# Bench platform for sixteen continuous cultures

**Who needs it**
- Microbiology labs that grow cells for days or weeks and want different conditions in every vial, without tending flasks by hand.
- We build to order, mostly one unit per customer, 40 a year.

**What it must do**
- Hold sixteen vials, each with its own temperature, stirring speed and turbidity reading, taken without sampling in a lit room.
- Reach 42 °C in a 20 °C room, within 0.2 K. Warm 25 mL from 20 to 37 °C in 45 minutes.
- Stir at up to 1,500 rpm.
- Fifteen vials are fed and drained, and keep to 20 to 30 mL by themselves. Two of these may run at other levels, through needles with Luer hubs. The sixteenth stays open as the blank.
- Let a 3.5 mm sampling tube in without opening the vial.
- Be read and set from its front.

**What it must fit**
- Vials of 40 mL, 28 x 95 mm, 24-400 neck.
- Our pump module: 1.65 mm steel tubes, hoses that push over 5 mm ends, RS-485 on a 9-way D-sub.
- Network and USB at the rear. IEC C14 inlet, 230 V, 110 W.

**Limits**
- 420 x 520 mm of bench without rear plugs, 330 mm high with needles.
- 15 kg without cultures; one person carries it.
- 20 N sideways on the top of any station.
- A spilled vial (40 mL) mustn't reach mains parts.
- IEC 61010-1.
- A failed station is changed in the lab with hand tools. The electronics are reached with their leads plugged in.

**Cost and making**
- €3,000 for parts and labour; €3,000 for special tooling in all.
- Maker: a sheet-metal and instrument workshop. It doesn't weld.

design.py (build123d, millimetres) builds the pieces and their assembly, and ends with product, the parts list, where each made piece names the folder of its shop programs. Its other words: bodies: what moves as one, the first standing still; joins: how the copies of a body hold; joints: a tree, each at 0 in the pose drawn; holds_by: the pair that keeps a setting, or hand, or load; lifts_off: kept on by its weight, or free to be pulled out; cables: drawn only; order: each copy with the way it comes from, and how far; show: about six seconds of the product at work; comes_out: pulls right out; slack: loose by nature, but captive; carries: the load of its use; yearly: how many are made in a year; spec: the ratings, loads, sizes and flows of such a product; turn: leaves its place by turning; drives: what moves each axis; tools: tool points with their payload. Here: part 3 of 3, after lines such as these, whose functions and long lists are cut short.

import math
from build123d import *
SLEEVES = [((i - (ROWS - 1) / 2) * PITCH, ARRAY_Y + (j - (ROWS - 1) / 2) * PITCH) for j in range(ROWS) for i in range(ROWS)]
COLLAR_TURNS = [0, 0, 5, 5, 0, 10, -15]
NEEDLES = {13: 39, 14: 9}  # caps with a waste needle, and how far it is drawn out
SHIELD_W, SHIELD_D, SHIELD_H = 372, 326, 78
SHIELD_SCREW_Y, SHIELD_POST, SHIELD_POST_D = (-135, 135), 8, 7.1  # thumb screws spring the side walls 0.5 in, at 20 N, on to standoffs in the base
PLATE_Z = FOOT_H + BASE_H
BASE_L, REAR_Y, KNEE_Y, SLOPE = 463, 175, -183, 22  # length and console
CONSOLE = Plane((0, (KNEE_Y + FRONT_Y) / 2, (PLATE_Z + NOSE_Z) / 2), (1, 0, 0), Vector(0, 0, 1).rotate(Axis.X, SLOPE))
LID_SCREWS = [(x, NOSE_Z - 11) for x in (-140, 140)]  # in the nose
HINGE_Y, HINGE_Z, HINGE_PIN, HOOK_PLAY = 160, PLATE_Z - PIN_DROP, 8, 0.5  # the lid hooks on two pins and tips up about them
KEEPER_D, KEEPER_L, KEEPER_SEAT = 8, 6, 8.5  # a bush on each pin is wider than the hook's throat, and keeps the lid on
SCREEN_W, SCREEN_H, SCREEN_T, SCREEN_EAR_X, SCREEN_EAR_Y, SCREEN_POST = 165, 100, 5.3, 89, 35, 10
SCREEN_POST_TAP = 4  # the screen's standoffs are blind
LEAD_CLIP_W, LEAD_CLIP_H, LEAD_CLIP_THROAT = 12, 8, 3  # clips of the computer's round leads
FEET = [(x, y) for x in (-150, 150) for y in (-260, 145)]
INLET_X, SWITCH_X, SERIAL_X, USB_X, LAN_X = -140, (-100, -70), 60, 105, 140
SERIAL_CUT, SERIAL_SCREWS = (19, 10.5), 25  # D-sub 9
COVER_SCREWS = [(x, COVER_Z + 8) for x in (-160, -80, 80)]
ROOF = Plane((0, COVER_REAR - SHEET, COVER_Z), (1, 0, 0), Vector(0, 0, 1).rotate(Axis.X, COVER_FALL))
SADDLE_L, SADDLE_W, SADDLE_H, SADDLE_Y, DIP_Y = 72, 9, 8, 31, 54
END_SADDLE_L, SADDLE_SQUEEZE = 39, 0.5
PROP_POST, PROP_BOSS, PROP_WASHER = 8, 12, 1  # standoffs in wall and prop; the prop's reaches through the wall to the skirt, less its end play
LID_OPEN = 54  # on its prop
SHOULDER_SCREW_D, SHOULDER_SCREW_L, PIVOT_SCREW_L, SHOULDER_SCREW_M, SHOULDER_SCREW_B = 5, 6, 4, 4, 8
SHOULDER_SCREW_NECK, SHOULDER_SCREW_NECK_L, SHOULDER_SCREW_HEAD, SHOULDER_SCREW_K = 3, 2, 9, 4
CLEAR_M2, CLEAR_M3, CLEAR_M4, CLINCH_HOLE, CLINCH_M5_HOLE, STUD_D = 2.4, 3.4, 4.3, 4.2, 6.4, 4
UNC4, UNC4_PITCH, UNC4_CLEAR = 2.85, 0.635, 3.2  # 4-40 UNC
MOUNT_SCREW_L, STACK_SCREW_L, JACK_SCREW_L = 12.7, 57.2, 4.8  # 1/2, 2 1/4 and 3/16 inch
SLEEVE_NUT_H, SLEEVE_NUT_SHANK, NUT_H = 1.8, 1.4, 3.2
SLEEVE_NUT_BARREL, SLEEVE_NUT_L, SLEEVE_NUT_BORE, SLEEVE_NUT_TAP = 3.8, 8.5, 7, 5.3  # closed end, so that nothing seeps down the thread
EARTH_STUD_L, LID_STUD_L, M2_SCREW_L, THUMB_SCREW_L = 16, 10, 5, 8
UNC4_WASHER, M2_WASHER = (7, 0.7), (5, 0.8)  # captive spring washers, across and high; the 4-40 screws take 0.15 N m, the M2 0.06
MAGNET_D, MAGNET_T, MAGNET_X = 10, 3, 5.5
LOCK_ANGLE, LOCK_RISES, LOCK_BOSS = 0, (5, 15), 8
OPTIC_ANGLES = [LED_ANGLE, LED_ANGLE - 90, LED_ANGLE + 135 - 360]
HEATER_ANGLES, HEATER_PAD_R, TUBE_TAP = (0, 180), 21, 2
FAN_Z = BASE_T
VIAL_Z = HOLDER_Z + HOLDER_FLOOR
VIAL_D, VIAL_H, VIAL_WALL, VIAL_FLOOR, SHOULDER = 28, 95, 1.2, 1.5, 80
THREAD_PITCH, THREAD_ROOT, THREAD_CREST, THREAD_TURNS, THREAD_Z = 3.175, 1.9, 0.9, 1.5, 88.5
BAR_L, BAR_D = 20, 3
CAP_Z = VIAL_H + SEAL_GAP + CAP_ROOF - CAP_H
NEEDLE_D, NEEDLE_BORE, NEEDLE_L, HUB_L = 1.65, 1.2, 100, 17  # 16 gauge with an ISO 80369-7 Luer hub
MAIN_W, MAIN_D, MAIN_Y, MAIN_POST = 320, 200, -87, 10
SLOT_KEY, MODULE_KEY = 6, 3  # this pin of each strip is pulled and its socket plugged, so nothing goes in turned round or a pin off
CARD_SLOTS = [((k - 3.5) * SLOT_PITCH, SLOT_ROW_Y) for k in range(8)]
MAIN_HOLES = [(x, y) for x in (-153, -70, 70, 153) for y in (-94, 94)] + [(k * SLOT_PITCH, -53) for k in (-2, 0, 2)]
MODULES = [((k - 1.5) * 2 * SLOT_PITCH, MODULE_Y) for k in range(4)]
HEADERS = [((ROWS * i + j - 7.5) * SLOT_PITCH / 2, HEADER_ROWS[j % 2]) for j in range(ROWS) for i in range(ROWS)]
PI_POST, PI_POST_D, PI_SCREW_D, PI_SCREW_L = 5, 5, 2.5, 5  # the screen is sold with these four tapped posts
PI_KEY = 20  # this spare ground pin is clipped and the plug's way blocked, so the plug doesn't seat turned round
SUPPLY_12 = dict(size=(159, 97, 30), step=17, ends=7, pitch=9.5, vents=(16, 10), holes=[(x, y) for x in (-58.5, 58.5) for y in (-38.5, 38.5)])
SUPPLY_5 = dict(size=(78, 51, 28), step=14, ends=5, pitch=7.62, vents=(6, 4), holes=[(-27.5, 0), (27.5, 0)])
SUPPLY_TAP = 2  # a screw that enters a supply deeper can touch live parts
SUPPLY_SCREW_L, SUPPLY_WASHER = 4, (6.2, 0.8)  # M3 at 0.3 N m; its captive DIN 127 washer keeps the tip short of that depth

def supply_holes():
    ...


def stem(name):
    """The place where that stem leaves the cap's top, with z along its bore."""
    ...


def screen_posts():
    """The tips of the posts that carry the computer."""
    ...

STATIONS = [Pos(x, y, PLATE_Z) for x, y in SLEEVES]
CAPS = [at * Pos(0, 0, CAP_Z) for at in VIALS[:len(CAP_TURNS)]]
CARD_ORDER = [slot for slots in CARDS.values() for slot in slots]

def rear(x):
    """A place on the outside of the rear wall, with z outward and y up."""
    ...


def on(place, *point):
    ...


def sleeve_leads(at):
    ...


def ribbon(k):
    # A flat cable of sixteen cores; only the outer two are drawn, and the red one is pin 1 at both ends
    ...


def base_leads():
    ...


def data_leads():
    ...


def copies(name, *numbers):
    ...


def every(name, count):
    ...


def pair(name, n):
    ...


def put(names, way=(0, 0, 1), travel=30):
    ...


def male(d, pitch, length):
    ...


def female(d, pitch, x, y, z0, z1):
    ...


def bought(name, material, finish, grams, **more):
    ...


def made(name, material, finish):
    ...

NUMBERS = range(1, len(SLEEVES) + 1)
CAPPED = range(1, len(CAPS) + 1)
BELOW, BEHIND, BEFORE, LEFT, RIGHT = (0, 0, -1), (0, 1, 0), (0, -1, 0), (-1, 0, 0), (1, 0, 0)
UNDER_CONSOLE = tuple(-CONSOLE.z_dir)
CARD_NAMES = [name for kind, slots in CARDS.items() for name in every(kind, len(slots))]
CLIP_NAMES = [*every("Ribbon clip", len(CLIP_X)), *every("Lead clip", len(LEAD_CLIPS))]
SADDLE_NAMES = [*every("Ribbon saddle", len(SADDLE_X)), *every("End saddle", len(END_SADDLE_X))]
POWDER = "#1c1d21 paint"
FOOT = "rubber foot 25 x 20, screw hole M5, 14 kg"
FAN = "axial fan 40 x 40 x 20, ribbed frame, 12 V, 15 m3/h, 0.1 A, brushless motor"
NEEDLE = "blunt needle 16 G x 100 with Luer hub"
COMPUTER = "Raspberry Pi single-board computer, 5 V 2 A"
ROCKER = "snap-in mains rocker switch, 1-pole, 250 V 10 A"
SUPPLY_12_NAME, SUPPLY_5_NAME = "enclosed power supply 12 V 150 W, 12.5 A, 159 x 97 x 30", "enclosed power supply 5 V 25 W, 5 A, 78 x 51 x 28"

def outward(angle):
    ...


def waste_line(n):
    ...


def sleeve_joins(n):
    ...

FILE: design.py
def sleeve_steps(n):
    return [
        # Tube and board are soldered up in the open, the board is varnished, and both go into the holder as one.
        {"group": f"board {n}", "steps": [{"put": [f"Sleeve board-{n}"]}, put(f"Sleeve header-{n}")]},
        {"group": f"tube {n}", "steps": [
            {"put": [f"Tube-{n}"]},
            *[put(part, outward(angle), 10) for name in ("Heater", "Heater screw") for part, angle in zip(pair(name, n), HEATER_ANGLES)],
            put(f"@board {n}", BELOW, 40), put(f"Thermistor-{n}", BELOW, 30)]},
        {"group": f"sleeve {n}", "steps": [
            {"put": [f"Sleeve base-{n}"]}, put([f"Fan frame-{n}", f"Fan rotor-{n}"]), put(pair("Magnet", n)),
            *[put(spacer) for spacer in pair("Spacer", n)], put(f"Holder-{n}"),
            put(f"@tube {n}"), put(pair("Tube screw", n), outward(LOCK_ANGLE), 15), put(pair("Stack screw", n), travel=70),
            *[put(part, outward(angle), 20) for part, angle in zip((f"Infrared LED-{n}", *pair("Photodiode", n)), OPTIC_ANGLES)]]},
        put(f"@sleeve {n}", travel=130),
    ]


def vial_steps(n):
    x, y = SLEEVES[n - 1]
    arm = (BAR_L - BAR_D) / 2
    steps = [{"put": [f"Vial-{n}"]},
             {"put": [f"Stir bar-{n}"], "turn": {"at": [x + arm, y, PLATE_Z + VIAL_Z + VIAL_FLOOR + BAR_D / 2 + arm], "axis": [0, 1, 0], "angle": 90}, "from": [0, 0, 1], "travel": VIAL_H}]
    groups = []
    if n in CAPPED:
        along = lambda name, way: tuple(Plane(CAPS[n - 1] * stem(name)).z_dir * way)
        groups = [{"group": f"cap {n}", "steps": [
            {"put": [f"Cap-{n}"]}, put(f"Cap seal-{n}", BELOW, 12), put(f"Feed straw-{n}", along("feed", -1), 25)]}]
        steps.append({"put": [f"@cap {n}"], "path": [[0, 0, 3 * THREAD_PITCH], [0, 0, 70]], "lead": THREAD_PITCH, "at": [x, y, 0]})
        if n - 1 in NEEDLES:
            steps.append(put(waste_line(n), along("waste", 1), NEEDLE_L + 10))
        else:
            groups[0]["steps"].append(put(waste_line(n), along("waste", -1), 35))
    return [*groups, {"group": f"vial {n}", "steps": steps}, put(f"@vial {n}", travel=VIAL_H)]


def stirring(turns, seconds):
    return {"move": {f"{joint} {n}": 360 * turns for n in NUMBERS for joint in ("stir", "spin")}, "seconds": seconds, "steady": True}


product = {
    "name": "Continuous culture vial platform",
    "yearly": 40,
    "pieces": {
        **made("Chassis", "steel DC01", POWDER),
        **made("Mounting plate", "steel DC01", POWDER),
        **made("Shield", "steel DC01", POWDER),
        **made("Mains cover", "galvanised steel DX51D", "zinc steel"),
        **made("Prop", "galvanised steel DX51D", "zinc steel"),
        **made("Screen gasket", "foam", "black rubber"),
        **made("Sleeve base", "acetal (POM)", "black plastic"),
        **made("Spacer", "acrylic", "black plastic"),
        **made("Holder", "PA12", "white plastic"),
        **made("Tube", "aluminium 6061-T6", "#121214 anodised"),
        **made("Cap", "PA12", "#e9e7ec plastic"),
        **made("Cap seal", "silicone", "white rubber"),
        **made("Collar", "silicone", "#f1efe6 plastic"),
        **made("Sleeve board", "FR4", "black plastic"),
        **made("Motherboard", "FR4", "green plastic"),
        **made("Driver card", "FR4", "green plastic"),
        **made("Thermistor card", "FR4", "green plastic"),
        **made("Photodiode card", "FR4", "green plastic"),
        "Label": bought("self-adhesive label tape 46 x 22", "PET", "white plastic", 0.2),
        "Foot": bought(FOOT, "rubber", "black rubber", 8.7),
        "Foot washer": bought(FOOT, "zinc steel", "zinc steel", 0.8),
        "Grommet": bought("split sealing grommet for a 16-way flat cable, 34 x 12 slot, 2 mm panel", "rubber EPDM", "black rubber", 3.2),
        "Ribbon clip": bought("self-adhesive flat-cable clip, 26 wide", "PA66", "white plastic", 1),
        "Lead clip": bought(f"self-adhesive clip for two round cables of 4 mm, {LEAD_CLIP_W} wide", "PA66", "white plastic", 0.5),
        **{name: bought(f"self-adhesive closed-cell D-profile {SADDLE_W} x {SADDLE_H}, cut to {length}", "rubber EPDM", "black rubber", grams)
           for name, length, grams in (("Ribbon saddle", SADDLE_L, 2.3), ("End saddle", END_SADDLE_L, 1.2))},
        "Fan frame": bought(FAN, "pbt, glass-filled", "black plastic", 17),
        "Fan rotor": bought(FAN, "pbt, glass-filled, on a steel ring magnet", "dark grey plastic", 11.2),
        "Magnet": {"bought": f"MAGNET {MAGNET_D}x{MAGNET_T}"},
        "Heater": bought("thick-film power resistor TO-126, 20 ohm, run at 6 V 1.8 W", "ceramic in epoxy", "black plastic", 0.8),
        "Thermistor": bought("self-adhesive film NTC thermistor 10 kohm, 0.5 thick", "polyimide", "#c58a2c plastic", 0.1),
        "Infrared LED": bought("infrared LED 5 mm, 900 nm, 45 mA, with sleeved leads", "epoxy", "clear", 0.3),
        "Photodiode": bought("infrared photodiode 5 mm, with sleeved leads", "epoxy", "black plastic", 0.3),
        "Vial": bought("borosilicate vial 40 mL, 28 x 95, neck 24-400", "glass", "clear", 24),
        "Stir bar": bought("magnetic stir bar 20 x 3", "PTFE on an AlNiCo magnet", "white plastic", 0.6),
        "Waste straw": bought("stainless cannula 16 G x 70", "stainless steel 304", "stainless steel", 0.6),
        "Feed straw": bought("stainless cannula 16 G x 20", "stainless steel 304", "stainless steel", 0.17),
        "Needle": bought(NEEDLE, "stainless steel 304", "stainless steel", 0.8),
        "Needle hub": bought(NEEDLE, "PP", "clear", 0.25),
        **{name: bought("box header 2 x 8, 2.54 mm pitch", "PBT and brass", "black plastic", 2) for name in ("Sleeve header", "Vial header")},
        **{name: bought("keyed IDC ribbon plug 2 x 8, 1 A", "PBT and bronze", "dark grey plastic", 2) for name in ("Sleeve plug", "Vial plug")},
        "Link header": bought("box header 2 x 5, 2.54 mm pitch", "PBT and brass", "black plastic", 1.4),
        "Link plug": bought("keyed crimp plug 2 x 5, 3 A", "PA66 and bronze", "black plastic", 1.2),
        "Computer plug": bought(f"crimp plug 2 x 20 with closed ends and a keying plug in way {PI_KEY}, 3 A", "PA66 and bronze", "black plastic", 3.5),
        "Card socket": bought(f"20-way socket strip, 2.54 mm, with a keying plug in way {SLOT_KEY}", "PBT and bronze", "black plastic", 1.8),
        "Module socket": bought(f"12-way socket strip, 2.54 mm, with a keying plug in way {MODULE_KEY}", "PBT and bronze", "black plastic", 1.1),
        "Card header": bought(f"20-way male pin strip, 2.54 mm, pin {SLOT_KEY} left out", "PBT and brass", "black plastic", 1.2),
        "Microcontroller module": bought("SAMD21 mini microcontroller module with pin headers, 5 V 0.1 W", "FR4", "red plastic", 5),
        "Computer": bought(COMPUTER, "FR4", "green plastic", 26),
        "Computer ports": bought(COMPUTER, "steel", "nickel", 20),
        "Network plug": bought("RJ45 plug of a patch lead", "PC", "blue plastic", 4),
        "USB plug": bought("USB A plug of a panel lead", "PVC and steel", "black plastic", 4),
        "Touchscreen": bought("7 inch DSI touchscreen module 800 x 480, 165 x 100, 2 W, with four M2.5 posts and a 50 mm flat cable", "glass and FR4", "#14202e plastic", 220,
                              threads=[female(PI_SCREW_D, 0.45, x, y, z, z + PI_POST) for x, y, z in screen_posts()]),
        "Supply 12 V": bought(SUPPLY_12_NAME, "aluminium", "aluminium", 480, threads=[female(3, 0.5, x, y, 0, SUPPLY_TAP) for x, y in SUPPLY_12["holes"]]),
        "Terminal cover 12 V": bought(SUPPLY_12_NAME, "PC", "clear", 2),
        "Supply 5 V": bought(SUPPLY_5_NAME, "aluminium", "aluminium", 200, threads=[female(3, 0.5, x, y, 0, SUPPLY_TAP) for x, y in SUPPLY_5["holes"]]),
        "Terminal cover 5 V": bought(SUPPLY_5_NAME, "PC", "clear", 1),
        "Mains inlet": bought("snap-in mains inlet IEC C14 with fuse T 3.15 A", "pa6", "black plastic", 17),
        "Switch housing": bought(ROCKER, "pa66", "black plastic", 3),
        "Switch rocker": bought(ROCKER, "pa66", "black plastic", 1),
        "Network socket": bought("RJ45 keystone socket, snap-in", "PC", "black plastic", 7),
        "USB socket": bought("USB A panel socket, snap-in", "PC", "black plastic", 6),
        "Serial socket": bought("D-sub 9 socket with 4-40 nuts", "steel", "nickel", 6, threads=[female(UNC4, UNC4_PITCH, s * SERIAL_SCREWS / 2, 0, 0, -4) for s in (-1, 1)]),
        "Jack screw": bought("D-sub jack screw 4-40", "steel", "nickel", 0.8, threads=[male(UNC4, UNC4_PITCH, JACK_SCREW_L)]),
        "Ring terminal": bought("insulated ring terminal for M4 and 1.5 mm2", "copper", "red plastic", 0.7),
        "Lock washer": bought("serrated lock washer DIN 6798 A, M4", "spring steel", "zinc steel", 0.12),
        "Sleeve screw": bought("socket cap screw 4-40 x 1/2 inch with captive spring washer", "stainless steel 304", "stainless steel", 1, threads=[male(UNC4, UNC4_PITCH, MOUNT_SCREW_L - UNC4_WASHER[1])]),
        "Stack screw": bought("socket cap screw 4-40 x 2 1/4 inch with captive spring washer", "stainless steel 304", "stainless steel", 2.8, threads=[male(UNC4, UNC4_PITCH, STACK_SCREW_L - UNC4_WASHER[1])]),
        "Sleeve nut": bought("self-clinching blind nut 4-40, closed end", "steel", "zinc steel", 0.8, threads=[female(UNC4, UNC4_PITCH, 0, 0, -SLEEVE_NUT_SHANK, SLEEVE_NUT_TAP - SLEEVE_NUT_SHANK)]),
        **{name: bought("socket cap screw M2 x 5 with captive spring and flat washers", "stainless steel 304", "stainless steel", 0.3, threads=[male(TUBE_TAP, 0.4, M2_SCREW_L - M2_WASHER[1])])
           for name in ("Heater screw", "Tube screw")},
        "Shield screw": bought("knurled thumb screw M4 x 8, low, head 16 x 3.5", "stainless steel 303", "stainless steel", 6, threads=[male(4, 0.7, THUMB_SCREW_L)]),
        "Supply screw": bought("socket cap screw M3 x 4 with captive spring washer", "steel", "blackened steel", 0.8, threads=[male(3, 0.5, SUPPLY_SCREW_L - SUPPLY_WASHER[1])]),
        **{name: {"bought": "ISO7380 M3x6"} for name in ("Wall screw", "Hinge screw", "Cover screw", "Board screw")},
        "Screen screw": {"bought": "ISO7380 M3x5"},
        "Computer screw": {"bought": f"ISO7380 M{PI_SCREW_D}x{PI_SCREW_L}"},
        "Foot screw": {"bought": "ISO7380 M5x10"},
        # Both shoulder screws are set with threadlocker, and leave the prop free to drop.
        **{name: bought(f"shoulder screw 5 x {length}, M4, 12.9", "alloy steel 12.9", "blackened steel", grams,
                        threads=[{**male(SHOULDER_SCREW_M, 0.7, SHOULDER_SCREW_B), "from": [0, 0, -SHOULDER_SCREW_NECK_L]}])
           for name, length, grams in (("Prop screw", SHOULDER_SCREW_L, 3.4), ("Pivot screw", PIVOT_SCREW_L, 3.1))},
        "Prop washer": {"bought": "NYLON M5"},
        "Prop standoff": {"bought": f"STANDOFF M4x{PROP_POST}"},
        "Prop boss": {"bought": f"STANDOFF M4x{PROP_BOSS}"},
        "Hinge bush": bought(f"round spacer M4 x {KEEPER_L}, bore {CLEAR_M4}, outside {KEEPER_D}, nylon", "PA66", "black plastic", 0.25),
        **{name: {"bought": "CLINCH M3"} for name in ("Wall nut", "Cover nut")},
        "Foot nut": {"bought": "CLINCH M5"},
        "Hinge pin": {"bought": f"STANDOFF M3x{HINGE_PIN}"},
        "Shield standoff": {"bought": f"STANDOFF M4x{SHIELD_POST}"},
        "Board standoff": {"bought": f"STANDOFF M3x{MAIN_POST}"},
        "Screen standoff": bought(f"closed-end clinch standoff M3 x {SCREEN_POST}, thread {SCREEN_POST_TAP} deep", "zinc steel", "zinc steel", 0.94, threads=[female(3, 0.5, 0, 0, SCREEN_POST, SCREEN_POST - SCREEN_POST_TAP)]),
        "Earth stud": {"bought": f"STUD M4x{EARTH_STUD_L}"},
        **{name: {"bought": f"STUD M4x{LID_STUD_L}"} for name in ("Lid stud", "Cover stud")},
        "Earth nut": {"bought": "ISO4032 M4"},
    },
    "bodies": {
        "base": ["Chassis-1"],
        **{f"rotor {n}": [f"Fan rotor-{n}", *pair("Magnet", n)] for n in NUMBERS},
        **{f"vial {n}": [f"Vial-{n}"] for n in NUMBERS},
        **{f"bar {n}": [f"Stir bar-{n}"] for n in NUMBERS},
        **{f"cap {n}": [f"Cap-{n}", f"Cap seal-{n}", f"Feed straw-{n}", *waste_line(n)] for n in CAPPED},
        **{f"rocker {n}": [f"Switch rocker-{n}"] for n in (1, 2)},
    },
    "joins": [
        *[join for n in NUMBERS for join in sleeve_joins(n)],
        *[[f"Cap seal-{n}", f"Cap-{n}", "snap"] for n in CAPPED],
        *[[part, f"Cap-{n}", "glue"] for n in CAPPED for part in (f"Feed straw-{n}", waste_line(n)[0])],  # sealed in at their set height
        *[[collar, f"Tube-{n}", "press"] for n, collar in enumerate(every("Collar", len(COLLAR_TURNS)), 1)],
        ["Shield-1", "Mounting plate-1", "rests"], ["Label-1", "Shield-1", "glue"], ["Screen gasket-1", "Mounting plate-1", "glue"],
        *[[clip, "Mounting plate-1", "glue"] for clip in CLIP_NAMES],
        *[[saddle, "Mains cover-1", "glue"] for saddle in SADDLE_NAMES],
        # Nuts, standoffs and studs are self-clinching: the sheet flows into a groove in their shanks
        *[[part, "Chassis-1", "press"] for part in (*every("Foot nut", 4), *every("Wall nut", len(LID_SCREWS)), *every("Hinge pin", 2), *every("Board standoff", len(MAIN_HOLES)), "Earth stud-1", "Prop standoff-1")],
        *[[part, "Mounting plate-1", "press"] for part in (*every("Screen standoff", 4), *every("Sleeve nut", 2 * len(SLEEVES)), *every("Shield standoff", 4), "Lid stud-1")],
        *[[part, "Mains cover-1", "press"] for part in (*every("Cover nut", len(COVER_SCREWS)), "Cover stud-1")], ["Prop boss-1", "Prop-1", "press"],
        *[[part, "Chassis-1", "snap"] for part in ("Mains inlet-1", *every("Switch housing", 2), "Network socket-1", "USB socket-1")],
        *[[part, "Motherboard-1", "solder"] for part in (*every("Card socket", 2 * len(CARD_SLOTS)), *every("Module socket", 2 * len(MODULES)), "Link header-1")],
        *[[header, name, "solder"] for n, name in enumerate(CARD_NAMES, 1) for header in pair("Card header", n)],
        # Cards, modules and plugs are held by spring contacts, the network plug by its latch, and all pull out by hand
        *[[header, socket, "press"] for n, slot in enumerate(CARD_ORDER, 1) for header, socket in zip(pair("Card header", n), pair("Card socket", slot + 1))],
        *[[f"Microcontroller module-{n}", socket, "press"] for n in range(1, len(MODULES) + 1) for socket in pair("Module socket", n)],
        ["Link plug-1", "Link header-1", "press"], ["Computer plug-1", "Computer-1", "press"],
        ["Network plug-1", "Computer ports-1", "press"], ["USB plug-1", "Computer ports-1", "press"],
    ],
    "joints": [
        *[{"name": f"stir {n}", "type": "hinge", "on": "base", "moves": f"rotor {n}", "at": [x, y, PLATE_Z + FAN_Z], "axis": [0, 0, 1]} for n, (x, y) in enumerate(SLEEVES, 1)],
        *[{"name": f"lift {n}", "type": "slide", "on": "base", "moves": f"vial {n}", "at": [x, y, PLATE_Z + VIAL_Z], "axis": [0, 0, 1], "range": [0, VIAL_H], "comes_out": True} for n, (x, y) in enumerate(SLEEVES, 1)],
        # The bar lies loose; the rotor's two magnets centre it and drag it round 1 : 1 through floor and glass, and slip at 0.8 mN m.
        *[{"name": f"spin {n}", "type": "hinge", "on": f"vial {n}", "moves": f"bar {n}", "at": [x, y, PLATE_Z + VIAL_Z + VIAL_FLOOR], "axis": [0, 0, 1], "slack": True, "lifts_off": True} for n, (x, y) in enumerate(SLEEVES, 1)],
        *[{"name": f"unscrew {n}", "type": "screw", "on": f"vial {n}", "moves": f"cap {n}", "at": [x, y, PLATE_Z + VIAL_Z + CAP_Z], "axis": [0, 0, 1], "pitch": THREAD_PITCH, "range": [0, 900], "comes_out": True} for n, (x, y) in zip(CAPPED, SLEEVES)],
        *[{"name": f"switch {rail}", "type": "hinge", "on": "base", "moves": f"rocker {n}", "at": on(rear(x), 0, 0, 1), "axis": [1, 0, 0], "range": [0, 20], "holds_by": [f"Switch rocker-{n}", f"Switch housing-{n}"]} for n, rail, x in zip((1, 2), ("5 V", "12 V"), SWITCH_X)],
    ],
    "drives": [{"joint": f"stir {n}", "by": [f"Fan frame-{n}", f"Fan rotor-{n}"], "rated": 0.0006, "peak": 0.0012, "speed": 9000} for n in NUMBERS],
    "tools": [{"on": f"Vial-{n}", "at": [x, y, PLATE_Z + VIAL_Z + SHOULDER / 2], "payload_kg": 0.04} for n, (x, y) in enumerate(SLEEVES, 1)],
    "cables": [*[lead for at in STATIONS for lead in sleeve_leads(at)], *[core for k in range(len(SLEEVES)) for core in ribbon(k)], *base_leads(), *data_leads()],
    "order": [
        {"put": ["Chassis-1"]},
        put(every("Foot nut", 4), travel=10),
        put(every("Wall nut", len(LID_SCREWS)), BEHIND, 10), put("Hinge pin-1", RIGHT, 15), put("Hinge pin-2", LEFT, 15), put("Prop standoff-1", RIGHT, 15),
        put([*every("Board standoff", len(MAIN_HOLES)), "Earth stud-1"], BELOW, 15),
        *[put([f"Foot-{n}", f"Foot washer-{n}"], BELOW, 15) for n in range(1, len(FEET) + 1)], put(every("Foot screw", 4), BELOW, 25),
        put(["Mains inlet-1", "Network socket-1", "USB socket-1"], BEHIND, 40),
        *[put([f"Switch housing-{n}", f"Switch rocker-{n}"], BEHIND) for n in (1, 2)],
        put("Serial socket-1", BEFORE, 15), put(every("Jack screw", 2), BEHIND, 10),
        *[put(part, travel=20) for part in ("Ring terminal-1", "Lock washer-1", "Earth nut-1", *copies("Ring terminal", 2, 3, 4, 5), "Lock washer-2", "Earth nut-2")],
        *[put([f"Supply {rail}-1", f"Terminal cover {rail}-1"], travel=70) for rail in ("12 V", "5 V")],
        put(every("Supply screw", len(supply_holes())), BELOW, 15),
        {"group": "cover", "steps": [
            {"put": ["Mains cover-1"]}, put(every("Cover nut", len(COVER_SCREWS)), BEFORE, 10), put("Cover stud-1", ROOF.z_dir, 15),
            *[put(part, -ROOF.z_dir, 15) for part in ("Ring terminal-7", "Lock washer-4", "Earth nut-4")], put(SADDLE_NAMES, travel=15)]},
        put("@cover", travel=70), put(every("Cover screw", len(COVER_SCREWS)), BEHIND, 15),
        {"group": "motherboard", "steps": [
            {"put": ["Motherboard-1"]},
            put([*every("Vial header", len(HEADERS)), *every("Card socket", 2 * len(CARD_SLOTS)), *every("Module socket", 2 * len(MODULES)), "Link header-1"])]},
        put("@motherboard", travel=70), put(every("Board screw", len(MAIN_HOLES))),
        *[step for n, name in enumerate(CARD_NAMES, 1) for step in ({"group": f"card {n}", "steps": [{"put": [name]}, put(pair("Card header", n), BELOW)]}, put(f"@card {n}"))],
        put(every("Microcontroller module", len(MODULES))),
        {"group": "prop", "steps": [{"put": ["Prop-1"]}, put("Prop boss-1", LEFT, 15)]},
        put("Prop washer-1", LEFT, 15), put("@prop", travel=40),
        *[put(part, LEFT, 15) for part in (*copies("Prop washer", 2, 3), "Prop screw-1")],
        {"group": "top", "steps": [
            {"put": ["Mounting plate-1"]}, put(every("Screen standoff", 4), CONSOLE.z_dir, 15), put("Lid stud-1", travel=15),
            put(every("Sleeve nut", 2 * len(SLEEVES)), BELOW, 10), put(pair("Shield standoff", 1), RIGHT, 15), put(pair("Shield standoff", 2), LEFT, 15),
            put("Screen gasket-1", UNDER_CONSOLE, 10), put("Touchscreen-1", UNDER_CONSOLE, 20), put(every("Screen screw", 4), UNDER_CONSOLE, 10),
            put(["Computer-1", "Computer ports-1"], UNDER_CONSOLE), put(every("Computer screw", 4), UNDER_CONSOLE, 10),
            *[put(part, BELOW, 15) for part in ("Ring terminal-6", "Lock washer-3", "Earth nut-3")], put(every("Grommet", len(SLEEVES)), travel=10),
            put(CLIP_NAMES, BELOW, 15), put("Computer plug-1", UNDER_CONSOLE, 15), put(["Network plug-1", "USB plug-1"], LEFT, 20)]},
        # Ribbons and link lead are fitted to the lid on the bench, and plugged into the motherboard while it is held open, just off its pins.
        # The leads of the two rear sockets are plugged into the computer and laid in their clips at the same time.
        put(["Link plug-1", *every("Vial plug", len(HEADERS))]),
        # The lid is hooked on, and is still held open while the bushes go on and the prop is lifted from its notch,
        # gripped against the skirt and pinned. It is lowered only after that, for the two wall screws.
        {**put("@top", Vector(BEFORE).rotate(Axis.X, -LID_OPEN), 70), "turn": {"at": [0, HINGE_Y, HINGE_Z], "axis": [1, 0, 0], "angle": -LID_OPEN}},
        *[put(f"{part}-{n}", way, 15) for n, way in ((1, LEFT), (2, RIGHT)) for part in ("Hinge bush", "Hinge screw")],
        {"group": "pivot", "steps": [{"put": ["Pivot screw-1"]}, put("Prop washer-4", LEFT, 15)]}, put("@pivot", RIGHT, 20),
        put(every("Wall screw", len(LID_SCREWS)), BEFORE, 15),
        *[step for n in NUMBERS for step in sleeve_steps(n)],
        put(every("Sleeve screw", 2 * len(SLEEVES)), travel=130), put(every("Sleeve plug", len(SLEEVES)), travel=70),
        put("Shield-1", travel=150), put(pair("Shield screw", 1), LEFT, 15), put(pair("Shield screw", 2), RIGHT, 15),
        put("Label-1", BEFORE, 10), put(every("Collar", len(COLLAR_TURNS)), travel=60),
        *[step for n in NUMBERS for step in vial_steps(n)],
    ],
    "show": [
        {"move": {"switch 5 V": 20}, "seconds": 0.2},
        {"move": {"switch 12 V": 20}, "seconds": 0.2},
        stirring(4, 1.5),
        {"move": {f"lift {n}": VIAL_H for n in NUMBERS}, "seconds": 1.2},
        {"move": {f"unscrew {n}": 900 for n in CAPPED}, "seconds": 0.8},
        {"move": {f"unscrew {n}": 0 for n in CAPPED}, "seconds": 0.8},
        {"move": {f"lift {n}": 0 for n in NUMBERS}, "seconds": 1.2},
        stirring(8, 1.5),
    ],
    "carries": [{"on": every("Vial", len(SLEEVES)), "newtons": 6.3}],  # 16 x 40 mL of culture
    "spec": {"grams": 13000, "size": [SHIELD_W, BASE_L, None], "volts": 230, "watts": 110, "hot": {heater: 60 for heater in every("Heater", 2 * len(SLEEVES))}},
}
